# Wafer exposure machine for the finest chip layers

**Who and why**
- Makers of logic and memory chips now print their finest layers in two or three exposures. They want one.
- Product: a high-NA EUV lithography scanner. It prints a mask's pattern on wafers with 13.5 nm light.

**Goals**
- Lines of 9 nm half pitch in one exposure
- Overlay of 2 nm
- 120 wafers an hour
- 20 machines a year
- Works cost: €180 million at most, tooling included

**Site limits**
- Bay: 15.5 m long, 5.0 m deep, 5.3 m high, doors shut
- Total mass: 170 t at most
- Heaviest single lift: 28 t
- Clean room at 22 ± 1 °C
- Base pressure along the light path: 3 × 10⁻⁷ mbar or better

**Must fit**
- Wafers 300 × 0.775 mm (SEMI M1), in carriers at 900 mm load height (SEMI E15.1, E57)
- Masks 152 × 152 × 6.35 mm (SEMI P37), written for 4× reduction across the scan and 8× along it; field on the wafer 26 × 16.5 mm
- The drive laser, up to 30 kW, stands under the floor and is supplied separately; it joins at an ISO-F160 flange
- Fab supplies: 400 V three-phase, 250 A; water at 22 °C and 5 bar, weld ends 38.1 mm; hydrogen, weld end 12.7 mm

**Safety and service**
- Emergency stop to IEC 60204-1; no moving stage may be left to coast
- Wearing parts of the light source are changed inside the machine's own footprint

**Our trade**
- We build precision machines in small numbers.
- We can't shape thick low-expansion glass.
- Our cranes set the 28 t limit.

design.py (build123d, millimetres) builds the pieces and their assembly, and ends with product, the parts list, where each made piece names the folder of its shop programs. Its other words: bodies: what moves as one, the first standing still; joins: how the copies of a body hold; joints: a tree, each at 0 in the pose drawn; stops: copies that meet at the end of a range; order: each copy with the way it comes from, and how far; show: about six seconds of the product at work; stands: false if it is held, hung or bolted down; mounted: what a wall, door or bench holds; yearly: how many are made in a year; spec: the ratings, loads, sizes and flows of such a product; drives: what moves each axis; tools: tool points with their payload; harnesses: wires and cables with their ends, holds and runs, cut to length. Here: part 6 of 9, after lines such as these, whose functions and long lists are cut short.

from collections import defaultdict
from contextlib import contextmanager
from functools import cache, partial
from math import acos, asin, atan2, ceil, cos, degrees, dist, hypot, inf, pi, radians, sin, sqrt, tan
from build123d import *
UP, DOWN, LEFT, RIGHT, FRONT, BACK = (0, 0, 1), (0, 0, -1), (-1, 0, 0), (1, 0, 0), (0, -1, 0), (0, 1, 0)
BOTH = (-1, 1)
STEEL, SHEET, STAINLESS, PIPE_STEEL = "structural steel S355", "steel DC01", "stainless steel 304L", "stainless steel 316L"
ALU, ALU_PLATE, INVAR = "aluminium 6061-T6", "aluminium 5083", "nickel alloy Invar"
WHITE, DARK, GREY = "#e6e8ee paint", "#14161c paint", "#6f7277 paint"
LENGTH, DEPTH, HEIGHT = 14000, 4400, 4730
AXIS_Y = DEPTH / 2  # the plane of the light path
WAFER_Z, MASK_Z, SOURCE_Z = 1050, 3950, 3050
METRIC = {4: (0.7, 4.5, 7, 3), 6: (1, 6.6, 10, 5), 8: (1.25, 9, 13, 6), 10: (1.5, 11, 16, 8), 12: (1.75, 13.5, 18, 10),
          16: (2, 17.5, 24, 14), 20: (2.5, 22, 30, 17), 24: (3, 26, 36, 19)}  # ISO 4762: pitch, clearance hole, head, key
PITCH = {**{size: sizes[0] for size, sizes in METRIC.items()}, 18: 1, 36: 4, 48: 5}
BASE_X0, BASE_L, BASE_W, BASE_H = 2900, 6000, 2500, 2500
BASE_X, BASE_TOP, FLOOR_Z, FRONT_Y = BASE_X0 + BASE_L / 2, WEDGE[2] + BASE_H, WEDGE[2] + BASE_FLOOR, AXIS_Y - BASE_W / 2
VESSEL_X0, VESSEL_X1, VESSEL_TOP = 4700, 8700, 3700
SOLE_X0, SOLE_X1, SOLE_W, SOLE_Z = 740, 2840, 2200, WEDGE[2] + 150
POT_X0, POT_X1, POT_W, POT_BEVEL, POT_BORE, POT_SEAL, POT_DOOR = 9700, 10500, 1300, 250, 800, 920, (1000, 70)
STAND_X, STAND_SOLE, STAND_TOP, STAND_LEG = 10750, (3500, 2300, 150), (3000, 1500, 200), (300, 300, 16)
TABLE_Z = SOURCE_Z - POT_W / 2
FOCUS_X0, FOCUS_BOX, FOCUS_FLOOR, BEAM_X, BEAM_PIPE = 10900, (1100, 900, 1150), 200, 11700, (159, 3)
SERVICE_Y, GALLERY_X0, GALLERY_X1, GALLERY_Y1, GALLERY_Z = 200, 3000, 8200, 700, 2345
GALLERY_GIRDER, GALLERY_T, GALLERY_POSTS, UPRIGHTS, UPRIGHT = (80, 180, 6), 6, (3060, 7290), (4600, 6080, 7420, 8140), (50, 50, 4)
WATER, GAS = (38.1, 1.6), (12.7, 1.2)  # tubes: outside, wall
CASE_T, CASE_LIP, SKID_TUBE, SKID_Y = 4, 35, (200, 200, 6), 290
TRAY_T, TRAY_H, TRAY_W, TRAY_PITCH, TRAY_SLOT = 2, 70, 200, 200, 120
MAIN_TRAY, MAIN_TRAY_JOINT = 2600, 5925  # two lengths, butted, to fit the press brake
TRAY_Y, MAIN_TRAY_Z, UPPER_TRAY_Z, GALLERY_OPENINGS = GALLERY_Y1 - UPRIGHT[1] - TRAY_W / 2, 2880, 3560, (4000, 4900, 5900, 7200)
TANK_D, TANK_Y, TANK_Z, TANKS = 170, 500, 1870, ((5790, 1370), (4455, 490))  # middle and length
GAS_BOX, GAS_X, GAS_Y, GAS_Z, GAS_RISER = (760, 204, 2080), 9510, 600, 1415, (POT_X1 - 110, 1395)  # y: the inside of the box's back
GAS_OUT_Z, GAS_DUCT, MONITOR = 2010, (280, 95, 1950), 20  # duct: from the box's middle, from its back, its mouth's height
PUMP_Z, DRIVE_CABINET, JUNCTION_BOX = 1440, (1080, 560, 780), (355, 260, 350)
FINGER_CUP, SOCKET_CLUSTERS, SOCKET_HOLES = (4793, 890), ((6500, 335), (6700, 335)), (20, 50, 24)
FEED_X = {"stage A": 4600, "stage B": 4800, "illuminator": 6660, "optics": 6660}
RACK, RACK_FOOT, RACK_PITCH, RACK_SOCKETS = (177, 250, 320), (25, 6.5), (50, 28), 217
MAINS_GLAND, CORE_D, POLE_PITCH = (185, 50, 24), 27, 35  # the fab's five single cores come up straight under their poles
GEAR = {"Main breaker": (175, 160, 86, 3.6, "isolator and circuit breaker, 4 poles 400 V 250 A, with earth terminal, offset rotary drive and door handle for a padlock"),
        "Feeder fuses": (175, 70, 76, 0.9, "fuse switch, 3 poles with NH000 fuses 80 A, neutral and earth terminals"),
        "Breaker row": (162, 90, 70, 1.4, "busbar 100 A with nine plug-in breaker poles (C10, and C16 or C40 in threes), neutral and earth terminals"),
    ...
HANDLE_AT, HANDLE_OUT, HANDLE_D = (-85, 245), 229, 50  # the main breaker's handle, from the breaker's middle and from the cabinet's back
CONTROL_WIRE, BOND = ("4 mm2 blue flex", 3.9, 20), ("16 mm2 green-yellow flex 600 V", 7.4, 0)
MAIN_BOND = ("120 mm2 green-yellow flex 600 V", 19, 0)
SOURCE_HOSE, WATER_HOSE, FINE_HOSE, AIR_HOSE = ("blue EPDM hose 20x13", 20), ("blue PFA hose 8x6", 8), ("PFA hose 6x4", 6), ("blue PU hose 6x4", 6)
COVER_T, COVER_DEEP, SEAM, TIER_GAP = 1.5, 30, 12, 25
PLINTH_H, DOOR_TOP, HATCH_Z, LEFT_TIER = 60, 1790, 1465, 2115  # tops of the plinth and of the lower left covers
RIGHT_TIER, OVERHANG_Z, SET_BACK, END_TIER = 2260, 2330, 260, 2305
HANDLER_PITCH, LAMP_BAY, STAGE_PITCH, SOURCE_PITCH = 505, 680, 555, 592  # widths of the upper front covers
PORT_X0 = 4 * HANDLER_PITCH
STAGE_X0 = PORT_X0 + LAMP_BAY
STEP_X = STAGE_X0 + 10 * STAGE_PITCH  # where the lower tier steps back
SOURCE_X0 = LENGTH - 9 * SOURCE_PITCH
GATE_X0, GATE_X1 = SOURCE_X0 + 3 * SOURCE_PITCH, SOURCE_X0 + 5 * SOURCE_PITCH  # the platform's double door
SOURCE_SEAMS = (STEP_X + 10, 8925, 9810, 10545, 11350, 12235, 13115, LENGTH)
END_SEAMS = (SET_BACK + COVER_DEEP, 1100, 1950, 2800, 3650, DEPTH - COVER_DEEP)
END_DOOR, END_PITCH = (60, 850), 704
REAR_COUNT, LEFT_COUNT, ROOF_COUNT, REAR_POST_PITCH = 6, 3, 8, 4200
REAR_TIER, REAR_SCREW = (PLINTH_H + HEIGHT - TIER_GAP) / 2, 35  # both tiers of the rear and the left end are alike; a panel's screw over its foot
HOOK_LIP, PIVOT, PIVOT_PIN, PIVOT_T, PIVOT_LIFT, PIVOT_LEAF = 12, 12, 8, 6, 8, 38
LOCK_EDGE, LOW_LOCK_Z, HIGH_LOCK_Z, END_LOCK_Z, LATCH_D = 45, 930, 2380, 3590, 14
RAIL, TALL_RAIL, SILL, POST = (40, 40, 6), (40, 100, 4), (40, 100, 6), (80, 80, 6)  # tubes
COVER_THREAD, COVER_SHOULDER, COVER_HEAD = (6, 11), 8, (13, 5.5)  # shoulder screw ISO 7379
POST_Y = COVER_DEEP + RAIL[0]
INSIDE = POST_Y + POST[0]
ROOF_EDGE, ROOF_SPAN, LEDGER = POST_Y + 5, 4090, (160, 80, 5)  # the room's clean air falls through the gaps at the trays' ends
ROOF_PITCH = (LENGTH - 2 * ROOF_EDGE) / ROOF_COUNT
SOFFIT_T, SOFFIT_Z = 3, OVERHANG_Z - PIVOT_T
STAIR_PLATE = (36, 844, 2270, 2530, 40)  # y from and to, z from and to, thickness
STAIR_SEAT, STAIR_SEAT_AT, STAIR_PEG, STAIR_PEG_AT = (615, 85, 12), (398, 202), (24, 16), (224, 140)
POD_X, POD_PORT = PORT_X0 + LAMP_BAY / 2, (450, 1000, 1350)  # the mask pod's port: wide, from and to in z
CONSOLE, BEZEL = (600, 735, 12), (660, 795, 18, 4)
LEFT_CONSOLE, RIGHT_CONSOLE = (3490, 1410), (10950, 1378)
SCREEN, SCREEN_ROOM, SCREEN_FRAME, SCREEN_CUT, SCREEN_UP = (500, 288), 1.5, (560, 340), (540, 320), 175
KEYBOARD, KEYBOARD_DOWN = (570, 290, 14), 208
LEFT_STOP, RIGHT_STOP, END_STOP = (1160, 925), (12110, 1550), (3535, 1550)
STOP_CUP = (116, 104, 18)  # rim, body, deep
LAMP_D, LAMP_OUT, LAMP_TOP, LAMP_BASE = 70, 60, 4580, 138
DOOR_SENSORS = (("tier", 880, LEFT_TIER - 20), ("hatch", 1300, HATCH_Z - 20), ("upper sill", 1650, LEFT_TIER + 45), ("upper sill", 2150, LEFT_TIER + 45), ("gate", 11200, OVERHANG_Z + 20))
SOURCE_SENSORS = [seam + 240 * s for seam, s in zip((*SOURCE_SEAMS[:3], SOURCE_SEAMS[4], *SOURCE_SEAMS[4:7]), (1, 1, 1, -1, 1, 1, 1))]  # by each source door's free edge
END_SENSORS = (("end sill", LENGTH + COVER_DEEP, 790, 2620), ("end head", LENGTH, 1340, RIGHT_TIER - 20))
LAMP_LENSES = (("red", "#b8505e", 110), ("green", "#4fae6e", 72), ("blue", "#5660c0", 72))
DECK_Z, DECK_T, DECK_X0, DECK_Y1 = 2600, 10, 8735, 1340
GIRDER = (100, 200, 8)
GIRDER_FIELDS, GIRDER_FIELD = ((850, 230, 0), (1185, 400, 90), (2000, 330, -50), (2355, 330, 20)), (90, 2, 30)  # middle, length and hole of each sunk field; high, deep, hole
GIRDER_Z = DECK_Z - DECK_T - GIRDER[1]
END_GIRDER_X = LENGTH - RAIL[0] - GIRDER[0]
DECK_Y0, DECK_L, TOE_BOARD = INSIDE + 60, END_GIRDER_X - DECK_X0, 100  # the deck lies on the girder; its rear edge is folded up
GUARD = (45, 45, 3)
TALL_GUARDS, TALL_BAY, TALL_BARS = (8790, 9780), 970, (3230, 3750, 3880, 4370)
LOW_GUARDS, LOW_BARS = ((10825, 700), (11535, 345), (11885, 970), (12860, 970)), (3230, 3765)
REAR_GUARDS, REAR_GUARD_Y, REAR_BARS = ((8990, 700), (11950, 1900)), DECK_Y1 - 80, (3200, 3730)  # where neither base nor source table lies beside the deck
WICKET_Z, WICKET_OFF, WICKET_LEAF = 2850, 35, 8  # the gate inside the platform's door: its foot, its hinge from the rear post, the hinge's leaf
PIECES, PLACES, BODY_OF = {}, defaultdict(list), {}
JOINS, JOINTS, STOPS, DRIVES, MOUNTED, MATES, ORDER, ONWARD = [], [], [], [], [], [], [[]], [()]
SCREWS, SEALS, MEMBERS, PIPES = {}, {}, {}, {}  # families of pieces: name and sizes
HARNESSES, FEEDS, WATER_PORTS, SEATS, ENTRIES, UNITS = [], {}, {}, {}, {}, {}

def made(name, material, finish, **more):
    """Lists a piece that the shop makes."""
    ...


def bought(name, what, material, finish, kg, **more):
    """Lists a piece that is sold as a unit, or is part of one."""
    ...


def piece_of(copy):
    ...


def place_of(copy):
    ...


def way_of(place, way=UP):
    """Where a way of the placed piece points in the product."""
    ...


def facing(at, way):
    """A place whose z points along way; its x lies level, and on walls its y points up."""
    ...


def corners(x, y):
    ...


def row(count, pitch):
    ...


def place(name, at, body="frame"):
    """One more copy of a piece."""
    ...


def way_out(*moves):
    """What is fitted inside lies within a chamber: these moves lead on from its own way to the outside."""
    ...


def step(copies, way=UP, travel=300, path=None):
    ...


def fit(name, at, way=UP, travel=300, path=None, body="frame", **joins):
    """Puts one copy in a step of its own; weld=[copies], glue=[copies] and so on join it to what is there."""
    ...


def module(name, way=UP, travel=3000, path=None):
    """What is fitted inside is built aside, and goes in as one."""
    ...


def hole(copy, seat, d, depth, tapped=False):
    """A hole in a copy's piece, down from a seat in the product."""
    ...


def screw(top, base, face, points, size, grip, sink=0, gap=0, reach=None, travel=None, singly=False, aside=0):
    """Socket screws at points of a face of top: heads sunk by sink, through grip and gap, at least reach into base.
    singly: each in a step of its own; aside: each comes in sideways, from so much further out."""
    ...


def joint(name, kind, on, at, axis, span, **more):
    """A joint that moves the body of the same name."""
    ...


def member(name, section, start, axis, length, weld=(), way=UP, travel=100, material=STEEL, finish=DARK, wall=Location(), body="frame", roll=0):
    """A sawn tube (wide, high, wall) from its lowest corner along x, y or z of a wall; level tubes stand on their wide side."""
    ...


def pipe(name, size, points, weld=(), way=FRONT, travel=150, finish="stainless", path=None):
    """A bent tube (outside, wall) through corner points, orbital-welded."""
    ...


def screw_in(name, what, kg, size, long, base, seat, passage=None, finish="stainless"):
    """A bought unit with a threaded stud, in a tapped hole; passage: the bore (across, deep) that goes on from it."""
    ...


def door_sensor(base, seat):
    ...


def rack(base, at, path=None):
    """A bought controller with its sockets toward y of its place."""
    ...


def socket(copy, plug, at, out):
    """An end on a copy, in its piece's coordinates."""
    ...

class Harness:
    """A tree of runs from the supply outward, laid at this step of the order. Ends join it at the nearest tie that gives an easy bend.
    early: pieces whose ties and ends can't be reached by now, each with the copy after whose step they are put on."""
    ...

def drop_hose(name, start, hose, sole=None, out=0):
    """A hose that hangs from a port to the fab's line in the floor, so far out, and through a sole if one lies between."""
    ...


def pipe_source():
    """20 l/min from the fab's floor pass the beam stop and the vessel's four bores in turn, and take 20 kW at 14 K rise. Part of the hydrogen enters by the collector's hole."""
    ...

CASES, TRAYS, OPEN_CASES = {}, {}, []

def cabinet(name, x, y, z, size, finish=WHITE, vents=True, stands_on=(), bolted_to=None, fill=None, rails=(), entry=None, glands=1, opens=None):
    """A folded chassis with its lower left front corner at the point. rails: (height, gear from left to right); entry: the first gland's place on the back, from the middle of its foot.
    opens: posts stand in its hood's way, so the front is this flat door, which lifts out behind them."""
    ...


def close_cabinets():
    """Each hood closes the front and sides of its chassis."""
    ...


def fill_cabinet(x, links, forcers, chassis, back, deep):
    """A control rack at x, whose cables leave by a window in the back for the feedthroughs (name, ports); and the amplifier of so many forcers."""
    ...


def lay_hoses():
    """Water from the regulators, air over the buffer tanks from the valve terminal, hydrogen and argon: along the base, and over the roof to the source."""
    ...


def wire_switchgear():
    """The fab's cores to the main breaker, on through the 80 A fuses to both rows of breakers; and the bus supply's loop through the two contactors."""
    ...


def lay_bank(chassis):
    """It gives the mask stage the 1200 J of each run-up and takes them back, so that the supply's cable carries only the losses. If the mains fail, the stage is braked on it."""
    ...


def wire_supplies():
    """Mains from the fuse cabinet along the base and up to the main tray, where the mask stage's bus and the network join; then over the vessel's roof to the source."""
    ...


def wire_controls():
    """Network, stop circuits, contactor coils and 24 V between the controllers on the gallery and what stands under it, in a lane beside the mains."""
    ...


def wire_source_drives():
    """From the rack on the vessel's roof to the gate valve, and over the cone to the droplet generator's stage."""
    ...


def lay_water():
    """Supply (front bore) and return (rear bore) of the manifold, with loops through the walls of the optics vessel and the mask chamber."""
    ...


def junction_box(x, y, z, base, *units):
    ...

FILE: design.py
def lay_gallery():
    """The gallery with its trays and buffer tanks: one weldment, built up in place."""
    rack_y, bright = GALLERY_Y1 - UPRIGHT[1], dict(material=STAINLESS, finish="stainless")
    front = [member("Gallery post", POST, (x - POST[0] / 2, SERVICE_Y, 0), "z", GALLERY_Z - GALLERY_GIRDER[1], finish=GREY) for x in GALLERY_POSTS]
    rear = [member("Gallery rear post", POST, (x, GALLERY_Y1 - POST[1], 0), "z", GALLERY_Z, finish=GREY) for x in (GALLERY_X0 + 20, GALLERY_X1 - POST[0])]
    MOUNTED.extend(front + rear)
    girder = member("Gallery girder", GALLERY_GIRDER, (GALLERY_X0, SERVICE_Y, GALLERY_Z - GALLERY_GIRDER[1]), "x", GALLERY_X1 - GALLERY_X0, front, finish=GREY)
    for x in (*(5850 + u for u in row(7, 140)), *(8000 + u for u in row(5, 70))):
        hole(girder, facing((x, SERVICE_Y, GALLERY_Z - GALLERY_GIRDER[1] / 2), FRONT), 50, GALLERY_GIRDER[2])
    walk = fit(made("Gallery deck", STEEL, GREY), Pos(GALLERY_X0, SERVICE_Y, GALLERY_Z), weld=[girder, *rear])
    for x, long in TANKS:
        fit(bought(f"Buffer tank {long}", f"air buffer tank {TANK_D} x {long}, stainless, 10 bar, with hangers", "stainless steel 304", "stainless", long / 60 + 5), Pos(x, TANK_Y, TANK_Z),
            path=[(0, 0, -200), (0, -700, 0)], weld=[walk])
    level = GALLERY_Z + GALLERY_T
    uprights = [member("Rack upright", UPRIGHT, (x, rack_y, level), "z", 4340 - level, [walk], **bright) for x in UPRIGHTS]

    def tray(name, x0, x1, z, *butted):
        TRAYS[name] = x1 - x0
        return fit(made(name, STAINLESS, "stainless"), Pos(x0, rack_y - TRAY_W, z), FRONT, weld=[*butted, *[post for post, x in zip(uprights, UPRIGHTS) if x0 <= x < x1]])

    first = tray("Main tray", MAIN_TRAY_JOINT - MAIN_TRAY, MAIN_TRAY_JOINT, MAIN_TRAY_Z)
    tray("Main tray", MAIN_TRAY_JOINT, MAIN_TRAY_JOINT + MAIN_TRAY, MAIN_TRAY_Z, first)
    for name, x0, x1, levels in (("Handler tray", 4230, 6130, (3540, 4070)), ("Mask tray", 6080, 7560, (4150, 4270)), ("Illuminator tray", 7660, 8550, (UPPER_TRAY_Z, 4220))):
        for z in levels:
            tray(name, x0, x1, z)
    junction_box(6450, 400, level, walk, "Machine controller", "Safety controller")


def lay_services():
    cabinet("Illuminator cabinet", 7430, 1000, VESSEL_TOP, (820, 700, 700), "#a9abb0 paint", bolted_to="Vessel roof-1", entry=(330, 260), opens="Illuminator cabinet door",
            fill=partial(fill_cabinet, 7600, [("mask stage", (1, 2, 3)), ("mask services", (1, 2, 3, 6))], 4))
    lay_bank("Illuminator cabinet chassis-1")
    wire_source_drives()
    source = cabinet("Source cabinet", 11200, 1455, TABLE_Z, (480, 280, 1850), "#a9abb0 paint", bolted_to="Source table-1", entry=(0, 1290),
                     rails=[(1150, "Breaker row", "Contactor", "Heater controller")])
    rack(source, place_of(source) * Pos(220, 130, CASE_T) * Rot(0, 0, -90), [(0, 0, CASE_LIP + 5), (0, -300, 0)])
    close_cabinets()
    lay_water()
    lay_hydrogen()
    pipe_source()
    skid, level = member("Cabinet skid", SKID_TUBE, (3620, SKID_Y, 0), "x", 3360), SKID_TUBE[1]
    MOUNTED.append(skid)
    for x, key, shift, rails in ((3590, "stage A", -30, []), (4675, "stage B", -25, [(420, "Contactor", "Contactor", "Bus supply")])):
        cabinet("Drive cabinet", x, SERVICE_Y, level, DRIVE_CABINET, "#dcd8da paint", stands_on=[skid], rails=rails, entry=(0, 680), glands=2, opens=f"{'Supply' if rails else 'Drive'} cabinet door",
                fill=partial(fill_cabinet, FEED_X[key] + shift, [(key, range(1, 7))], 4))
    fuses = cabinet("Fuse cabinet", 5870, SERVICE_Y, level, (280, 230, 790), "#dcd8da paint", False, [skid], entry=(0, 600), opens="Fuse cabinet door",
                    rails=[(358, "Feeder fuses"), (505, "Breaker row"), (695, "Breaker row"), (175, "Main breaker")])
    inlet = place_of(fuses) * Pos(140, 169, CASE_T)
    with way_out((0, 0, 12), (0, -110, 0), (0, 0, 40), (0, -200, 0)):
        cleat = fit(bought("Mains gland", "split cable gland plate, five openings 27 at 35, with inserts that grip each core", "pa6", "grey plastic", 0.2), inlet, travel=1)
        screw(cleat, fuses, inlet * Pos(0, 0, RACK_FOOT[1]), [(s * (MAINS_GLAND[0] / 2 + 12), 0) for s in BOTH], 4, RACK_FOOT[1], reach=CASE_T - 0.5)
    for u in row(5, POLE_PITCH):
        hole(fuses, inlet * Pos(u, 0), CORE_D + 2, CASE_T)
        hole(skid, inlet * Pos(u, 0, -CASE_T), CORE_D + 2, SKID_TUBE[2])
        hole(skid, inlet * facing((u, 0, -CASE_T - level), DOWN), CORE_D + 2, SKID_TUBE[2])
    sockets = cabinet("Socket box", 6170, 372, level, (800, 388, 470), "#b9b9bd paint", stands_on=[skid],
                      fill=partial(fill_cabinet, FEED_X["optics"], [("optics", range(1, 7)), ("illuminator", range(1, 5))], 0))
    for x, unit in ((6175, "Control supply"), (6610, "Terminal strip")):
        junction_box(x, 372, 670, sockets, unit)
    lay_gallery()
    cabinet("Valve cabinet", 8480, 430, 0, (550, 380, 600), vents=False, rails=[(420, "Valve terminal")], entry=(0, 260))
    wire_switchgear()
    wire_supplies()
    wire_controls()
    lay_hoses()
    close_cabinets()
    cup = facing((FINGER_CUP[0], SERVICE_Y - COVER_T, FINGER_CUP[1]), FRONT)
    hole("Supply cabinet door-1", cup, STOP_CUP[1] + 0.4, COVER_T)
    fit(made("Stop cup", ALU, WHITE), cup, FRONT, 30, glue=["Supply cabinet door-1"])
    for x, z in SOCKET_CLUSTERS:
        for u, v in ((0, 0), *corners(*SOCKET_HOLES[1:])):
            hole("Socket box hood-1", facing((x + u, place_of(sockets).position.Y, z + v), FRONT), SOCKET_HOLES[0], COVER_T)
    hub = place_of("Main breaker-1") * Pos(*HANDLE_AT, HANDLE_OUT)
    hole("Fuse cabinet door-1", facing((hub.position.X, SERVICE_Y - COVER_T, hub.position.Z), FRONT), HANDLE_D + 2, COVER_T)
    handle = fit(bought("Breaker handle", GEAR["Main breaker"][4], "pa6", "#c0141e plastic", 0.2), hub, FRONT, 45, body="main switch")
    joint("main switch", "hinge", "frame", hub.position, FRONT, [0, 90], holds_by=["Main breaker-1", handle])
    hole("Gas box hood-1", facing((GAS_X + GAS_BOX[0] / 2, GAS_Y - 10, GAS_OUT_Z), RIGHT), 70, COVER_T)  # a notch for the hydrogen line; the draught goes inward


def lay_hydrogen():
    """The fab's exhaust draws 20 m3 a minute from the top of the gas box, which thins the whole flow to 1%. Hydrogen in the box, or no draught, shuts the stick's valve."""
    wide, deep, high = GAS_BOX
    box = cabinet("Gas box", GAS_X - wide / 2, GAS_Y + CASE_T - deep, 0, GAS_BOX, "#b9b9bd paint", entry=(-270, GAS_Z))
    screw_in("Gas monitor", "hydrogen detector with draught switch, M18 x 1, two channels, 24 V", 0.05, 18, MONITOR, box, facing((GAS_X - 200, GAS_Y + CASE_T, high - 100), BACK))
    at, what = facing((GAS_X, GAS_Y, GAS_Z), FRONT), "hydrogen line: valve closed without current, nitrogen purge valve, regulator, filter, mass flow controller 200 slm, weld ends 12.7"
    stick = fit(bought("Gas stick", what, "stainless steel 316L", "stainless", 6), at, FRONT)
    screw(stick, box, at * Pos(0, 0, 8), [(-120, 38), (120, -38)], 6, 8, reach=8)
    y, pot_y, (x, lane), duct = GAS_Y - 30, AXIS_Y - POT_W / 2, GAS_RISER, (GAS_X + GAS_DUCT[0], GAS_Y - GAS_DUCT[1])
    for point, d in ((duct, BEAM_PIPE[0] - 2 * BEAM_PIPE[1]), ((GAS_X - 150, y), 20), ((GAS_X - 210, y), 12)):
        hole(box, Pos(*point, CASE_T), d, CASE_T)
    pipe("Gas box duct", BEAM_PIPE, [(*duct, GAS_DUCT[2]), (*duct, CASE_T)], [box], path=[(0, 0, CASE_LIP), (0, -deep, 0)])
    drop_hose("Hydrogen purge", socket(stick, "fitting", (-170, -8, 30), LEFT), FINE_HOSE, out=40)
    MATES.append([pipe("Hydrogen inlet", GAS, [(GAS_X - 150, y, GAS_Z - 20), (GAS_X - 150, y, 60)], [stick]), "weld end 12.7", [GAS_X - 150, y, 60], DOWN])
    seat = facing((x, pot_y, SOURCE_Z - 300), FRONT)
    hole("Source vessel-1", seat, 20, 20, tapped=True)
    hole("Source vessel-1", seat, 10, POT_W / 2 - 200)
    thread = {"male": True, "d": 20, "pitch": 2.5, "from": [0, 0, 0], "to": [0, 0, -16]}
    port = fit(bought("Gas gland", "O-ring sealed weld gland M20, weld end 12.7", "stainless steel 316L", "stainless", 0.11, threads=[thread]), seat, FRONT, 40)
    pipe("Hydrogen line", GAS, [(GAS_X + 150, y, GAS_Z + 20), (GAS_X + 150, y, GAS_OUT_Z), (x, y, GAS_OUT_Z), (x, lane, GAS_OUT_Z), (x, lane, SOURCE_Z - 300),
                                (x, pot_y - 60, SOURCE_Z - 300)], [stick, port], travel=1500)


COVERS = {}
FRONT_WALL, SET_BACK_WALL = Location(), Pos(0, SET_BACK)
END_WALL, UPPER_END_WALL = Pos(LENGTH, 0) * Rot(0, 0, 90), Pos(LENGTH + COVER_DEEP, 0) * Rot(0, 0, 90)
REAR_WALL, LEFT_WALL = Pos(LENGTH, DEPTH) * Rot(0, 0, 180), Pos(0, DEPTH) * Rot(0, 0, -90)


def post(name, x, y, z0, z1, weld=(), way=UP):
    """An upright tube with its middle at x and its front at y; those on the floor are anchored."""
    copy = member(name, POST, (x - POST[0] / 2, y, z0), "z", z1 - z0, weld, way)
    MOUNTED.extend([copy] * (z0 == 0))
    return copy

def rail(name, wall, u0, u1, top, weld, section=RAIL, roll=0):
    return member(name, section, (u0, COVER_DEEP, top - section[1]), "x", u1 - u0, weld, FRONT, wall=wall, roll=roll)


def mullion(name, wall, u, z0, z1, weld):
    return member(name, RAIL, (u - RAIL[0] / 2, COVER_DEEP, z0), "z", z1 - z0, weld, FRONT, wall=wall)


def cover(name, wall, u0, u1, z0, z1, kind, cuts):
    """Lists a cover between two seams, and gives its place. cuts: (u, z, wide, high) or (u, z, diameter) on the wall."""
    left = u0 + SEAM / 2
    COVERS[made(name, SHEET, WHITE)] = (u1 - u0 - SEAM, z1 - z0, kind, [(u - left, z - z0, *size) for u, z, *size in cuts])
    return wall * Pos(left, 0, z0)


def hang(name, at, path, dress, body="frame"):
    """Puts a cover on; dress fits its controls beforehand, on the bench."""
    if not dress:
        return fit(name, at, path=path, body=body)
    with module(name.lower(), path=path):
        copy = fit(name, at, body=body)
        dress(copy)
    return copy


def panel(name, wall, u0, u1, z0, z1, held, screw_z=None, cuts=(), under=None, kind="hung", screw_u=None, dress=None):
    """A cover that hooks over its top rail. A shoulder screw in its face, or a screw through the hook, holds it to the rail named."""
    path = [(0, 0, HOOK_LIP)] * (kind == "hung") + [way_of(wall, (0, -200, 0))]
    copy = hang(name, cover(name, wall, u0, u1, z0, z1, kind, cuts), path, dress)
    middle = screw_u or (u0 + u1) / 2
    if screw_z:
        seat = wall * facing((middle, 0, screw_z), FRONT)
        size, long = COVER_THREAD
        hole(copy, seat, COVER_SHOULDER + 2, COVER_T)  # takes up the welded frame's tolerance
        hole(held, seat * Pos(0, 0, -COVER_DEEP), size, long, tapped=True)
        thread = {"male": True, "d": size, "pitch": PITCH[size], "from": [0, 0, -COVER_DEEP], "to": [0, 0, -COVER_DEEP - long]}
        fit(bought("Cover screw", "shoulder screw ISO 7379 8 x 30, M6", "steel", "blackened steel", 0.019, threads=[thread]), seat, way_of(seat), 60)
    else:
        top = wall * Pos(middle, COVER_DEEP + RAIL[0] / 2, z1)
        if under:  # the key passes through the rail above
            hole(under, top * Pos(0, 0, 70), 12, 70)
        screw(copy, held, top, [(0, 0)], 4, COVER_T, travel=90)
    return copy


def door(name, wall, u0, u1, z0, z1, side, sill, head, lock_z=None, cuts=(), dress=None, twin=False):
    """A leaf on two lift-off pivots at its left or right side, with a quarter-turn latch at the other. twin: it shares them with its neighbour."""
    hand = 1 if side == "left" else -1
    pin_u, lock_u = (u0 + SEAM / 2 + PIVOT, u1 - LOCK_EDGE) if hand > 0 else (u1 - SEAM / 2 - PIVOT, u0 + LOCK_EDGE)
    out = way_of(wall, FRONT)
    for bar, z in () if twin and hand > 0 else ((sill, z0), (head, z1 - COVER_T)):
        flat = bar == sill and MEMBERS[piece_of(bar)][0] == RAIL
        kind = bought(("twin " * twin + ("sill pivot" if flat else "door pivot")).capitalize(),
                      f"weld-on lift-off {'twin ' * twin}pivot hinge, pin 8, {'flat' if flat else 'angled'} leaf", "mild steel S235", DARK, 0.04 + 0.05 * twin)
        PIVOT_STEPS[out].append(place(kind, wall * Pos(pin_u, PIVOT, z)))
        JOINS.append([bar, PIVOT_STEPS[out][-1], "weld"])
    body = f"{name.lower()} {len(PLACES[name]) + 1}"
    at = cover(name, wall, u0, u1, z0, z1, side, [*cuts, *[(lock_u, lock_z, LATCH_D)] * bool(lock_z)])
    leaf = hang(name, at, [(0, 0, PIVOT_LIFT), Vector(out) * 200], dress, body)
    joint(body, "hinge", "frame", (wall * Pos(pin_u, PIVOT, z0)).position, (0, 0, -hand), [0, 90], lifts_off=True, holds_by="hand",
          **({"after": {body + " latch": 90}} if lock_z else {}))
    STOPS.extend([{"joint": body, "at": 0, "between": [leaf, sill]}, {"joint": body, "at": 90, "between": [leaf, PIVOT_STEPS[out][-1]]}])
    if lock_z:
        unit, seat = "clip-in quarter-turn latch 14, grip 70", wall * facing((lock_u, 0, lock_z), FRONT) * Rot(0, 0, 90 - 90 * hand)
        fit(bought("Latch housing", unit, "zinc", "black paint", 0.03), seat, out, 90, body=body, clamp=[leaf])
        fit(bought("Latch cam", unit, "steel", "blackened steel", 0.05), seat, -Vector(out), 75, body=body + " latch")
        joint(body + " latch", "hinge", body, seat.position, Vector(out) * hand, [0, 90], holds_by="hand")
    return leaf


PIVOT_STEPS = {}


def lay_wicket(hinge_post, end_girder):
    """It opens inward only, and its hinges' springs shut it against a post, whether or not a stair is hooked on."""
    side, bar, bright = GUARD[0], TALL_BAY - 2 * GUARD[0], dict(material=STAINLESS, finish="stainless")
    x, y, floor = END_GIRDER_X - side, REAR_GUARD_Y - WICKET_OFF + side / 2 - TALL_BAY, DECK_Z - DECK_T
    strike = member("Low guard post", GUARD, (END_GIRDER_X, y, floor), "z", LOW_BARS[-1] + 30 - floor, [end_girder], **bright)
    axis, name = Pos(x + side / 2, REAR_GUARD_Y - WICKET_OFF, WICKET_Z), bought("Gate hinge", "weld-on self-closing spring pivot hinge for tube 45 x 3", STAINLESS, "stainless", 0.7)
    hinge = fit(name, axis, FRONT, 50, weld=[hinge_post])
    with module("wicket", path=[(0, 0, 65), (-300, 0, 0)]):
        stiles = [member(f"Guard bar {TALL_BAY}", GUARD, (x, y + v, WICKET_Z), "z", bar, body="wicket", **bright) for v in (0, TALL_BAY - side)]
        for z in row(3, (bar - side) / 2):
            member(f"Guard bar {TALL_BAY}", GUARD, (x, y + side, WICKET_Z + (bar - side) / 2 + z), "y", bar, stiles, LEFT, body="wicket", **bright)
    fit(name, axis * Pos(0, 0, bar + 0.5) * Rot(0, 180, 0), UP, 80, weld=[hinge_post])
    joint("wicket", "hinge", "frame", axis.position, DOWN, [0, 90], holds_by="hand")
    STOPS.append({"joint": "wicket", "at": 0, "between": [stiles[0], strike]})


def lay_platform():
    """The source's platform on the posts of the set-back tier; gives the posts and girders that carry rails."""
    frames = (SOURCE_SEAMS[1] + 155, SOURCE_SEAMS[3], SOURCE_SEAMS[5], END_GIRDER_X - 200)
    lower = [post("Platform post", x, SET_BACK + POST_Y, 0, GIRDER_Z) for x in frames]
    inner = [post("Platform post", x, DECK_Y1 - 500, 0, GIRDER_Z) for x in frames]
    end = [post("Platform post", LENGTH - POST_Y - POST[0] / 2, y, 0, GIRDER_Z) for y in (SET_BACK + POST_Y, END_SEAMS[2] - POST[0] / 2, DEPTH - INSIDE)]
    start = INSIDE + GIRDER[0]
    beams = [member("Platform beam", GIRDER, (x - GIRDER[0] / 2, start, GIRDER_Z), "y", DECK_Y1 - start, pair) for x, *pair in zip(frames, lower, inner)]
    end_girder = member("End girder", GIRDER, (END_GIRDER_X, INSIDE, GIRDER_Z), "y", DEPTH - POST_Y - INSIDE, end)
    girder = member("Platform girder", GIRDER, (DECK_X0, INSIDE, GIRDER_Z), "x", END_GIRDER_X - DECK_X0, [*beams, end_girder], finish="#a9abb0 paint")
    for middle, _, aside in GIRDER_FIELDS:
        hole(girder, facing((DECK_X0 + middle + aside, INSIDE + GIRDER_FIELD[1], GIRDER_Z + GIRDER[1] / 2 + 18), FRONT), GIRDER_FIELD[2], GIRDER[2] - GIRDER_FIELD[1])
    deck = fit(made("Platform deck", STEEL, GREY), Pos(DECK_X0, DECK_Y0, DECK_Z - DECK_T), path=[(0, 0, 15), (0, -DECK_Y1, 0)], weld=[*beams, girder])
    bays = [(x, TALL_BAY, TALL_BARS, "Tall") for x in TALL_GUARDS] + [(x, wide, LOW_BARS, "Low") for x, wide in LOW_GUARDS]
    bright, floor = dict(material=STAINLESS, finish="stainless"), DECK_Z - DECK_T
    for x, wide, bars, kind in bays:
        posts = [member(f"{kind} guard post", GUARD, (u, INSIDE + 10, floor), "z", bars[-1] + 30 - floor, [girder], **bright) for u in (x, x + wide - GUARD[0])]
        for z in bars:
            member(f"Guard bar {wide}", GUARD, (x + GUARD[0], INSIDE + 10, z - GUARD[1] / 2), "x", wide - 2 * GUARD[0], posts, FRONT, **bright)
    for wall, wide, bars in ((Pos(DECK_X0 + GUARD[0] + 5, DECK_Y0 + 10) * Rot(0, 0, 90), LOW_GUARDS[0][1], (DECK_Z + 60, *REAR_BARS)), *[(Pos(x, REAR_GUARD_Y), wide, REAR_BARS) for x, wide in REAR_GUARDS]):
        posts = [member("Low guard post", GUARD, (u, 0, DECK_Z), "z", LOW_BARS[-1] + 30 - floor, [deck], wall=wall, **bright) for u in (0, wide - GUARD[0])]
        for z in bars:  # the long rear bars are the same tube as the tall posts
            member("Tall guard post" if wide > TALL_BAY else f"Guard bar {wide}", GUARD, (GUARD[0], 0, z - GUARD[1] / 2), "x", wide - 2 * GUARD[0], posts, FRONT, wall=wall, **bright)
    lay_wicket(posts[-1], end_girder)
    return lower, end, girder, end_girder


def lay_cover_frame():
    """Posts, rails and mullions; gives the rails by name."""
    lower, end, girder, end_girder = lay_platform()
    top, hook, half = HEIGHT - 10, HEIGHT - COVER_T, POST[0] / 2
    corner, far, gate_high = POST_Y + half, LENGTH - RAIL[0], HEIGHT - OVERHANG_Z - 2 * RAIL[1]
    front = [post("Cover post", x, POST_Y, 0, top) for x in (corner, PORT_X0 - 120, STAGE_X0, STAGE_X0 + 4 * STAGE_PITCH, STEP_X - COVER_DEEP - half)]
    rear = [post("Cover post", x, DEPTH - INSIDE, 0, top) for x in (corner, *(LENGTH / 2 + u for u in row(3, REAR_POST_PITCH)))]
    upper = [post("Platform post", x, POST_Y, SOFFIT_Z, SOFFIT_Z + GIRDER_Z, [bar], FRONT) for x, bar in ((GATE_X0, girder), (GATE_X1, girder), (far - half, end_girder))]
    upper_end = [post("Upper end post", far - half, y, DECK_Z - DECK_T, HEIGHT - COVER_DEEP - 1, [end_girder]) for y in (END_DOOR[1] + 2 * END_PITCH - half, DEPTH - INSIDE)]
    sill, upper_sill = TALL_RAIL[1], LEFT_TIER + TIER_GAP - COVER_T + RAIL[1]
    screw_top, soffit = HIGH_LOCK_Z + RAIL[1] / 2, SOFFIT_Z - SOFFIT_T
    under = COVER_T + RAIL[1]
    source_sill = soffit - TALL_RAIL[1] - (RIGHT_TIER - under - sill)  # so that one length of mullion serves the front and the end
    r = {"step": front[-1], "end girder": end_girder,
         "plinth": rail("Front plinth", FRONT_WALL, COVER_DEEP, STEP_X, sill, front, TALL_RAIL),
         "tier": rail("Tier rail", FRONT_WALL, COVER_DEEP + COVER_T, STEP_X, LEFT_TIER - COVER_T, front, roll=-90),  # turned so that its tapped holes look up
         "door head": rail("Door head rail", FRONT_WALL, STAGE_X0 - half, STEP_X, DOOR_TOP - COVER_T, front[2:]),
         "upper sill": rail("Tier rail", FRONT_WALL, COVER_DEEP + COVER_T, STEP_X, upper_sill, front),
         "top": rail("Tier rail", FRONT_WALL, COVER_DEEP + COVER_T, STEP_X, hook, front),
         "source plinth": rail("Source rail", SET_BACK_WALL, STEP_X, LENGTH - 7, source_sill, [*lower, end[0]], TALL_RAIL),
         "source head": rail("Source rail", SET_BACK_WALL, STEP_X, LENGTH - 7, soffit, [*lower, end[0]], TALL_RAIL),
         "left screws": rail("Gate tube", FRONT_WALL, GATE_X0 - 10 - gate_high, GATE_X0 - 10, screw_top, [front[-1], upper[0]]),
         "gate": rail("Gate sill", FRONT_WALL, GATE_X0, GATE_X1, OVERHANG_Z - COVER_T + RAIL[1], upper[:2]),
         "right screws": rail("Gate tube", FRONT_WALL, far - gate_high, far, screw_top, upper[1:]),
         "end plinth": rail("End plinth", END_WALL, SET_BACK + POST_Y, DEPTH - POST_Y, sill, end, TALL_RAIL),
         "end head": rail("End head rail", END_WALL, SET_BACK + POST_Y, DEPTH - POST_Y, RIGHT_TIER - COVER_T, end),
         "end sill": rail("End sill", UPPER_END_WALL, END_DOOR[0], END_DOOR[0] + DEPTH - 2 * POST_Y, DECK_Z - PIVOT_T + RAIL[1], [end_girder], SILL),
         "end top": rail("End rail", UPPER_END_WALL, END_DOOR[0], END_DOOR[0] + DEPTH - 2 * POST_Y, hook, [upper[-1], *upper_end])}
    r["source top"] = rail("Source top rail", FRONT_WALL, STEP_X, far, hook, [*upper, r["top"]])
    fit(made("Soffit", STEEL, DARK), Pos(STEP_X, COVER_DEEP, soffit), FRONT, 400, weld=[r["source head"]])
    jamb = mullion("Handler mullion", FRONT_WALL, 2 * HANDLER_PITCH, sill, LEFT_TIER - under, [r["plinth"], r["tier"]])
    for key, z in (("hatch", HATCH_Z), ("strip", DOOR_TOP)):
        r[key] = rail("Hatch rail", FRONT_WALL, 2 * HANDLER_PITCH + RAIL[0] / 2, PORT_X0, z - COVER_T, [jamb, front[1]])
    for k in (2, 6, 8):
        mullion("Stage mullion", FRONT_WALL, STAGE_X0 + k * STAGE_PITCH, sill, DOOR_TOP - under, [r["plinth"], r["door head"]])
    for u in (HANDLER_PITCH, 3 * HANDLER_PITCH, PORT_X0, *(STAGE_X0 + k * STAGE_PITCH for k in range(1, 10, 2))):
        mullion("Upper mullion", FRONT_WALL, u, upper_sill, HEIGHT - under, [r["upper sill"], r["top"]])
    for k in (1, 4, 6):
        mullion("Source mullion", SET_BACK_WALL, SOURCE_SEAMS[k], source_sill, soffit - TALL_RAIL[1], [r["source plinth"], r["source head"]])
    mullion("Gate tube", FRONT_WALL, GATE_X0 + SOURCE_PITCH, OVERHANG_Z - COVER_T + RAIL[1], HEIGHT - under, [r["gate"], r["source top"]])
    mullion("Source mullion", END_WALL, END_SEAMS[1], sill, RIGHT_TIER - under, [r["end plinth"], r["end head"]])
    mullion("Upper end mullion", UPPER_END_WALL, END_DOOR[1], DECK_Z - PIVOT_T + RAIL[1], HEIGHT - under, [r["end sill"], r["end top"]])
    plain = [("Rear", 0, REAR_WALL, POST_Y, LENGTH / 2, rear[2:]), ("Rear", 1, REAR_WALL, LENGTH / 2, LENGTH - POST_Y, rear[:3]),
             ("Left", 0, LEFT_WALL, POST_Y, DEPTH - POST_Y, [rear[0], front[0]])]
    for side, k, wall, u0, u1, posts in plain:
        name, section = ("Rear plinth", (RAIL[0], 2 * PLINTH_H, RAIL[2])) if side == "Rear" else ("End sill", SILL)
        r[side, k, 0] = rail(name, wall, u0, u1, 2 * PLINTH_H, posts, section)
        r[side, k, 1], *_ = [rail("Rear rail" if side == "Rear" else "End rail", wall, u0, u1, z, posts) for z in (REAR_TIER + TIER_GAP + REAR_SCREW + RAIL[1] / 2, REAR_TIER - COVER_T, hook)]
    ledge, span = HEIGHT - COVER_DEEP - LEDGER[1], LENGTH / 2 - ROOF_EDGE
    r["ledgers"] = [[member("Roof ledger", LEDGER, (x, y, ledge), "x", span, posts) for y, posts in ((INSIDE, ahead), (DEPTH - INSIDE - LEDGER[0], behind))]
                    for x, ahead, behind in ((ROOF_EDGE, front[:4], rear[:3]), (LENGTH / 2, [front[4], *upper[:2]], rear[2:]))]
    for x in (3300, 8800, 12500):
        member("Roof tie", POST, (x, INSIDE + LEDGER[0], ledge - 5), "y", DEPTH - 2 * (INSIDE + LEDGER[0]), r["ledgers"][x > LENGTH / 2])
    for key, x, z in DOOR_SENSORS:
        with way_out(*[(0, 400, 0)] * (key == "gate")):
            UNITS[key, x] = door_sensor(r[key], facing((x, POST_Y, z), BACK))
    seats = [*[("source head", facing((x, SET_BACK + POST_Y, RIGHT_TIER - 20), BACK)) for x in SOURCE_SENSORS],
             *[(key, facing((x - POST_Y, y, z), LEFT)) for key, x, y, z in END_SENSORS]]
    UNITS["source doors"] = [door_sensor(r[key], seat) for key, seat in seats]
    screw_in("Port sensor", "ultrasonic safety sensor M18 x 1, wide cone, two channels, 24 V", 0.11, 18, POST[0] + 4, front[2], facing((STAGE_X0 + half, corner, sum(POD_PORT[1:]) / 2), RIGHT))
    lay_bonding()
    for out in (FRONT, RIGHT):  # the doors' pivots are welded on with the frame
        step([], out, 60)
        PIVOT_STEPS[out] = ORDER[-1][-1]["put"]
    return r


def lay_bonding():
    """The fab's earth is bonded to the skid; these bonds lead on to the other frames."""
    rear, level = FRONT_Y + BASE_W, 120
    bonds = {"base": (("Cabinet skid-1", 6930, SKID_Y + SKID_TUBE[0], BACK), ("Base floor-1", 6930, FRONT_Y, FRONT)),
             "gallery": (("Cabinet skid-1", 6930, SKID_Y, FRONT), ("Gallery post-2", GALLERY_POSTS[1] - POST[0] / 2, SERVICE_Y + POST[1] / 2, LEFT)),
             "covers": (("Gallery post-1", GALLERY_POSTS[0] - POST[0] / 2, SERVICE_Y + POST[1] / 2, LEFT), ("Cover post-3", STAGE_X0, INSIDE, BACK)),
             "handler": (("Base floor-1", BASE_X0 + 80, rear, BACK), ("Handler sole-1", SOLE_X1 - 100, AXIS_Y + SOLE_W / 2, BACK)),
             "source": (("Base floor-1", BASE_X0 + BASE_L - 80, rear, BACK), ("Source sole-1", STAND_X - STAND_SOLE[0] / 2 + 100, AXIS_Y + STAND_SOLE[1] / 2, BACK))}
    for name, pair in bonds.items():
        a, b = [(copy, "weld", facing((x, y, level), way)) for copy, x, y, way in pair]
        with Harness(f"Earth of the {name}") as h:
            h.run(a, b)
            h.wires(a, b, "", ["PE"], BOND)
    with Harness("Earth of the skid") as h:
        ends = ("Cabinet skid-1", "open", Pos(5810, SKID_Y + SKID_TUBE[0] + level, 0)), ("Cabinet skid-1", "weld", facing((5810, SKID_Y + SKID_TUBE[0], level), BACK))
        h.run(*ends)
        h.wires(*ends, "", ["PE"], MAIN_BOND)


def lay_console(wall, u, z, name, leaf, bezel=False):
    body, face = BODY_OF[leaf], wall * facing((u, 0, z), FRONT)
    plate = fit(made("Console plate", ALU, "black anodised"), face, FRONT, body=body)
    screw(leaf, plate, wall * facing((u, COVER_T, z), BACK), [(s * (CONSOLE[0] / 2 - 15), CONSOLE[1] / 2 - 45) for s in BOTH], 4, COVER_T, reach=6)
    front, unit = face * Pos(0, SCREEN_UP, CONSOLE[2]), "touch panel 23 inch with clips, cut-out 540 x 320, 24 V 38 W"
    housing, glass = step([place(bought("Touch panel", unit, "pc-abs v0", "black plastic", 6), front, body),
                           place(bought("Touch screen", unit, "glass", "#6fa8f5 plastic", 0.5), front, body)], FRONT)
    JOINS.extend([[housing, plate, "snap"], [glass, housing, "glue"]])
    at, unit = face * Pos(0, -KEYBOARD_DOWN - KEYBOARD[1] / 2, CONSOLE[2]), "fold-down keyboard with torque hinge, USB"
    pair = step([place(bought("Keyboard hinge", unit, "aluminium", "black anodised", 0.2), at, body), place(bought("Keyboard", unit, "pc-abs v0", "black plastic", 1.8), at, name)], FRONT)
    points = [(s * (KEYBOARD[0] / 2 - 45), -KEYBOARD_DOWN - (KEYBOARD[1] + KEYBOARD[2]) / 2) for s in BOTH]
    screw(leaf, pair[0], wall * facing((u, COVER_T, z), BACK), points, 6, COVER_T, gap=CONSOLE[2], reach=6)  # through the plate, whose lower edge they hold
    for point in points:
        hole(plate, face * Pos(*point, CONSOLE[2]), METRIC[6][1], CONSOLE[2])
    joint(name, "hinge", body, (at * Pos(0, 0, KEYBOARD[2])).position, RIGHT, [0, 90], holds_by=pair)
    if bezel:
        fit(made("Console bezel", ALU, WHITE), face, FRONT, body=body, glue=[leaf])


def lay_stop(wall, u, z, name, leaf, cup=True):
    body, seat, out = BODY_OF[leaf], wall * facing((u, 0, z), FRONT), way_of(wall, FRONT)
    if cup:
        fit(made("Stop cup", ALU, WHITE), seat, out, 60, body=body, glue=[leaf])
        seat *= Pos(0, 0, -STOP_CUP[2])
    fit(bought("Stop label", "emergency stop backing disc 80, yellow", "PVC", "#e8d020 plastic", 0.003), seat, out, 60, body=body)
    seat, unit = seat * Pos(0, 0, 0.5), "emergency stop button 22 mm, 48 mm head, twist release, 2 NC"
    thread = lambda male, z0, z1: [{"male": male, "d": 22, "pitch": 1.5, "from": [0, 0, z0], "to": [0, 0, z1]}]
    step([place(bought("Stop body", unit, "pa6", "black plastic", 0.014, threads=thread(True, -13, -0.5)), seat, body),
          place(bought("Stop head", unit, "pa6", "#c0141e plastic", 0.025), seat, name)], out, 60)
    fit(bought("Stop contacts", unit, "pa6", "grey plastic", 0.031, threads=thread(False, -13, -2)), seat, -Vector(out), 30, body=body)
    joint(name, "slide", body, seat.position, -Vector(out), [0, 5])


def lay_lamp(leaf):
    unit, z = "hanging light tower 70 mm, 3 segments, wall foot, LED 24 V 6 W", LAMP_TOP - LAMP_BASE
    lamp = [place(bought("Lamp foot", unit, "PC", "#b4b8c6 plastic", 0.4), Pos(POD_X, -LAMP_OUT, z), BODY_OF[leaf])]
    for colour, finish, tall in LAMP_LENSES:
        z -= tall
        lamp.append(place(bought(f"Lamp {colour}", unit, "PC", finish + " plastic", tall / 600), Pos(POD_X, -LAMP_OUT, z), BODY_OF[leaf]))
    screw(leaf, step(lamp, FRONT)[0], facing((POD_X, COVER_T, LAMP_TOP - LAMP_BASE / 2), BACK), [(0, -40), (0, 40)], 4, COVER_T, reach=8)


def lay_covers():
    r = lay_cover_frame()
    low, strip, high = PLINTH_H, DOOR_TOP + TIER_GAP, LEFT_TIER + TIER_GAP
    window = lambda u, z: (u, z + SCREEN_UP, SCREEN_CUT[0] + 4, SCREEN_CUT[1] + 4)
    # Lower front, left: handlers and wafer stages
    door("Carrier door", FRONT_WALL, COVER_DEEP, 2 * HANDLER_PITCH, low, LEFT_TIER, "right", r["plinth"], r["tier"])
    bay = (FRONT_WALL, 2 * HANDLER_PITCH, PORT_X0)
    door("Handler door", *bay, low, HATCH_Z, "right", r["plinth"], r["hatch"], cuts=[(*LEFT_STOP, 22.3)], dress=partial(lay_stop, FRONT_WALL, *LEFT_STOP, "left stop", cup=False))
    panel("Handler strip", *bay, HATCH_Z + TIER_GAP, DOOR_TOP, r["strip"])
    panel("Handler strip", *bay, strip, LEFT_TIER, r["tier"], under=r["upper sill"])
    panel("Port panel", FRONT_WALL, PORT_X0, STAGE_X0, low, LEFT_TIER, r["tier"], under=r["upper sill"],
          cuts=[(POD_X, (POD_PORT[1] + POD_PORT[2]) / 2, POD_PORT[0], POD_PORT[2] - POD_PORT[1])])
    bays = [(FRONT_WALL, STAGE_X0 + 2 * k * STAGE_PITCH, STAGE_X0 + 2 * (k + 1) * STAGE_PITCH) for k in range(5)]
    panel("Console panel", *bays[0], low, DOOR_TOP, r["door head"], cuts=[window(*LEFT_CONSOLE)], dress=partial(lay_console, FRONT_WALL, *LEFT_CONSOLE, "left keyboard"))
    for bay, side in zip(bays[1:], ("right", "left", "left", "right")):
        door(f"Stage door {side}", *bay, low, DOOR_TOP, side, r["plinth"], r["door head"], LOW_LOCK_Z, twin=bay in bays[1:3])
    for bay in bays:
        panel("Stage strip", *bay, strip, LEFT_TIER, r["tier"], under=r["upper sill"])
    panel("Step panel", Pos(STEP_X, 0) * Rot(0, 0, 90), POST_Y, SET_BACK, low, SOFFIT_Z - 10, r["step"], LOW_LOCK_Z, kind="plain", screw_u=POST_Y + POST[0] / 2)
    # Lower front, right: the source
    leaves = (("Water door", "right", None, []), ("Source door", "right", LOW_LOCK_Z, []), ("Tin door", "right", None, []),
              ("Console door", "left", LOW_LOCK_Z, [window(*RIGHT_CONSOLE)]), ("Stop door", "right", LOW_LOCK_Z, [(*RIGHT_STOP, STOP_CUP[1] + 0.4)]),
              ("Beam door", "right", None, []), ("Source door", "right", LOW_LOCK_Z, []))
    controls = {"Console door": partial(lay_console, SET_BACK_WALL, *RIGHT_CONSOLE, "right keyboard", bezel=True), "Stop door": partial(lay_stop, SET_BACK_WALL, *RIGHT_STOP, "right stop")}
    for (name, side, lock, cuts), u0, u1 in zip(leaves, SOURCE_SEAMS, SOURCE_SEAMS[1:]):
        door(name, SET_BACK_WALL, u0, u1, low, RIGHT_TIER, side, r["source plinth"], r["source head"], lock, cuts, controls.get(name), SOURCE_SEAMS[3] in (u0, u1))
    # Upper front, left: pairs of doors, and the one with the signal lamp
    leaves = [("Corner door", COVER_DEEP), *[(f"Mask door {('left', 'right')[k % 2]}", k * HANDLER_PITCH) for k in (1, 2, 3)], ("Lamp door", PORT_X0),
              *[(f"Optics door {('left', 'right')[k % 2]}", STAGE_X0 + k * STAGE_PITCH) for k in range(10)]]
    shared = {2 * HANDLER_PITCH, *range(STAGE_X0, STEP_X, 2 * STAGE_PITCH)}
    for (name, u0), (_, u1) in zip(leaves, [*leaves[1:], (None, STEP_X)]):
        side = "right" if name.endswith(("right", "Lamp door")) else "left"
        door(name, FRONT_WALL, u0, u1, high, HEIGHT, side, r["upper sill"], r["top"], HIGH_LOCK_Z if side == "right" else None,
             *([(POD_X, LAMP_TOP - LAMP_BASE / 2, 32)], lay_lamp) if name == "Lamp door" else (), twin=bool(shared & {u0, u1}))
    # Upper front, right: lift-off panels and the platform's gate
    panel("Filler panel", FRONT_WALL, STEP_X, SOURCE_X0, OVERHANG_Z, HEIGHT, r["left screws"], HIGH_LOCK_Z)
    for k in range(9):
        bay = (FRONT_WALL, SOURCE_X0 + k * SOURCE_PITCH, SOURCE_X0 + (k + 1) * SOURCE_PITCH, OVERHANG_Z, HEIGHT)
        if k in (3, 4):
            side = ("left", "right")[k - 3]
            door(f"Gate door {side}", *bay, side, r["gate"], r["source top"], HIGH_LOCK_Z if side == "right" else None)
        else:
            panel("Source panel", *bay, r["left screws" if k < 3 else "right screws"], HIGH_LOCK_Z)
    # Right end
    bays = [(END_WALL, u0, u1, low, RIGHT_TIER) for u0, u1 in zip(END_SEAMS, END_SEAMS[1:])]
    panel("End front panel", *bays[0], r["end head"])
    door("End door", *bays[1], "right", r["end plinth"], r["end head"], LOW_LOCK_Z)
    panel("End middle panel", *bays[2], r["end head"])
    panel("End stop panel", *bays[3], r["end head"], cuts=[(*END_STOP, STOP_CUP[1] + 0.4)], dress=partial(lay_stop, END_WALL, *END_STOP, "end stop"))
    panel("End rear panel", *bays[4], r["end head"])
    plate = fit(made("Stair plate", ALU, WHITE), facing((LENGTH - STAIR_PLATE[4], 0, 0), RIGHT) * Pos(STAIR_PLATE[0], STAIR_PLATE[2]), RIGHT)
    screw(plate, r["end girder"], place_of(plate) * Pos(*STAIR_SEAT_AT, STAIR_PLATE[4] - STAIR_SEAT[2]), [(-220, 0), (220, 0)], 8, 20, sink=8, reach=GIRDER[2])
    door("Platform door", UPPER_END_WALL, *END_DOOR, DECK_Z, HEIGHT, "left", r["end sill"], r["end top"], END_LOCK_Z)
    for k in range(5):
        panel("Upper end panel", UPPER_END_WALL, END_DOOR[1] + k * END_PITCH, END_DOOR[1] + (k + 1) * END_PITCH, END_TIER, HEIGHT, r["end top"])
    # Rear, left end with the slot toward the track, and roof
    for tier, (z0, z1) in enumerate(((low, REAR_TIER), (REAR_TIER + TIER_GAP, HEIGHT))):
        screw_z, pitch = z0 + REAR_SCREW, LENGTH / REAR_COUNT
        for k in range(REAR_COUNT):
            panel("Rear panel", REAR_WALL, k * pitch, (k + 1) * pitch, z0, z1, r["Rear", 2 * k // REAR_COUNT, tier], screw_z)
        pitch = (DEPTH - COVER_DEEP + 4) / LEFT_COUNT
        for k in range(LEFT_COUNT):
            u, slot = COVER_DEEP + k * pitch, [(AXIS_Y, 1100, 520, 460)] * (k == 1 and not tier)
            panel("Track panel" if slot else "Left panel", LEFT_WALL, u, u + pitch, z0, z1, r["Left", 0, tier], screw_z, slot)
    for k in range(ROOF_COUNT):
        fit(made("Roof tray", SHEET, WHITE), Pos(ROOF_EDGE + (k + 0.5) * ROOF_PITCH, AXIS_Y, HEIGHT), rests=r["ledgers"][2 * k // ROOF_COUNT])
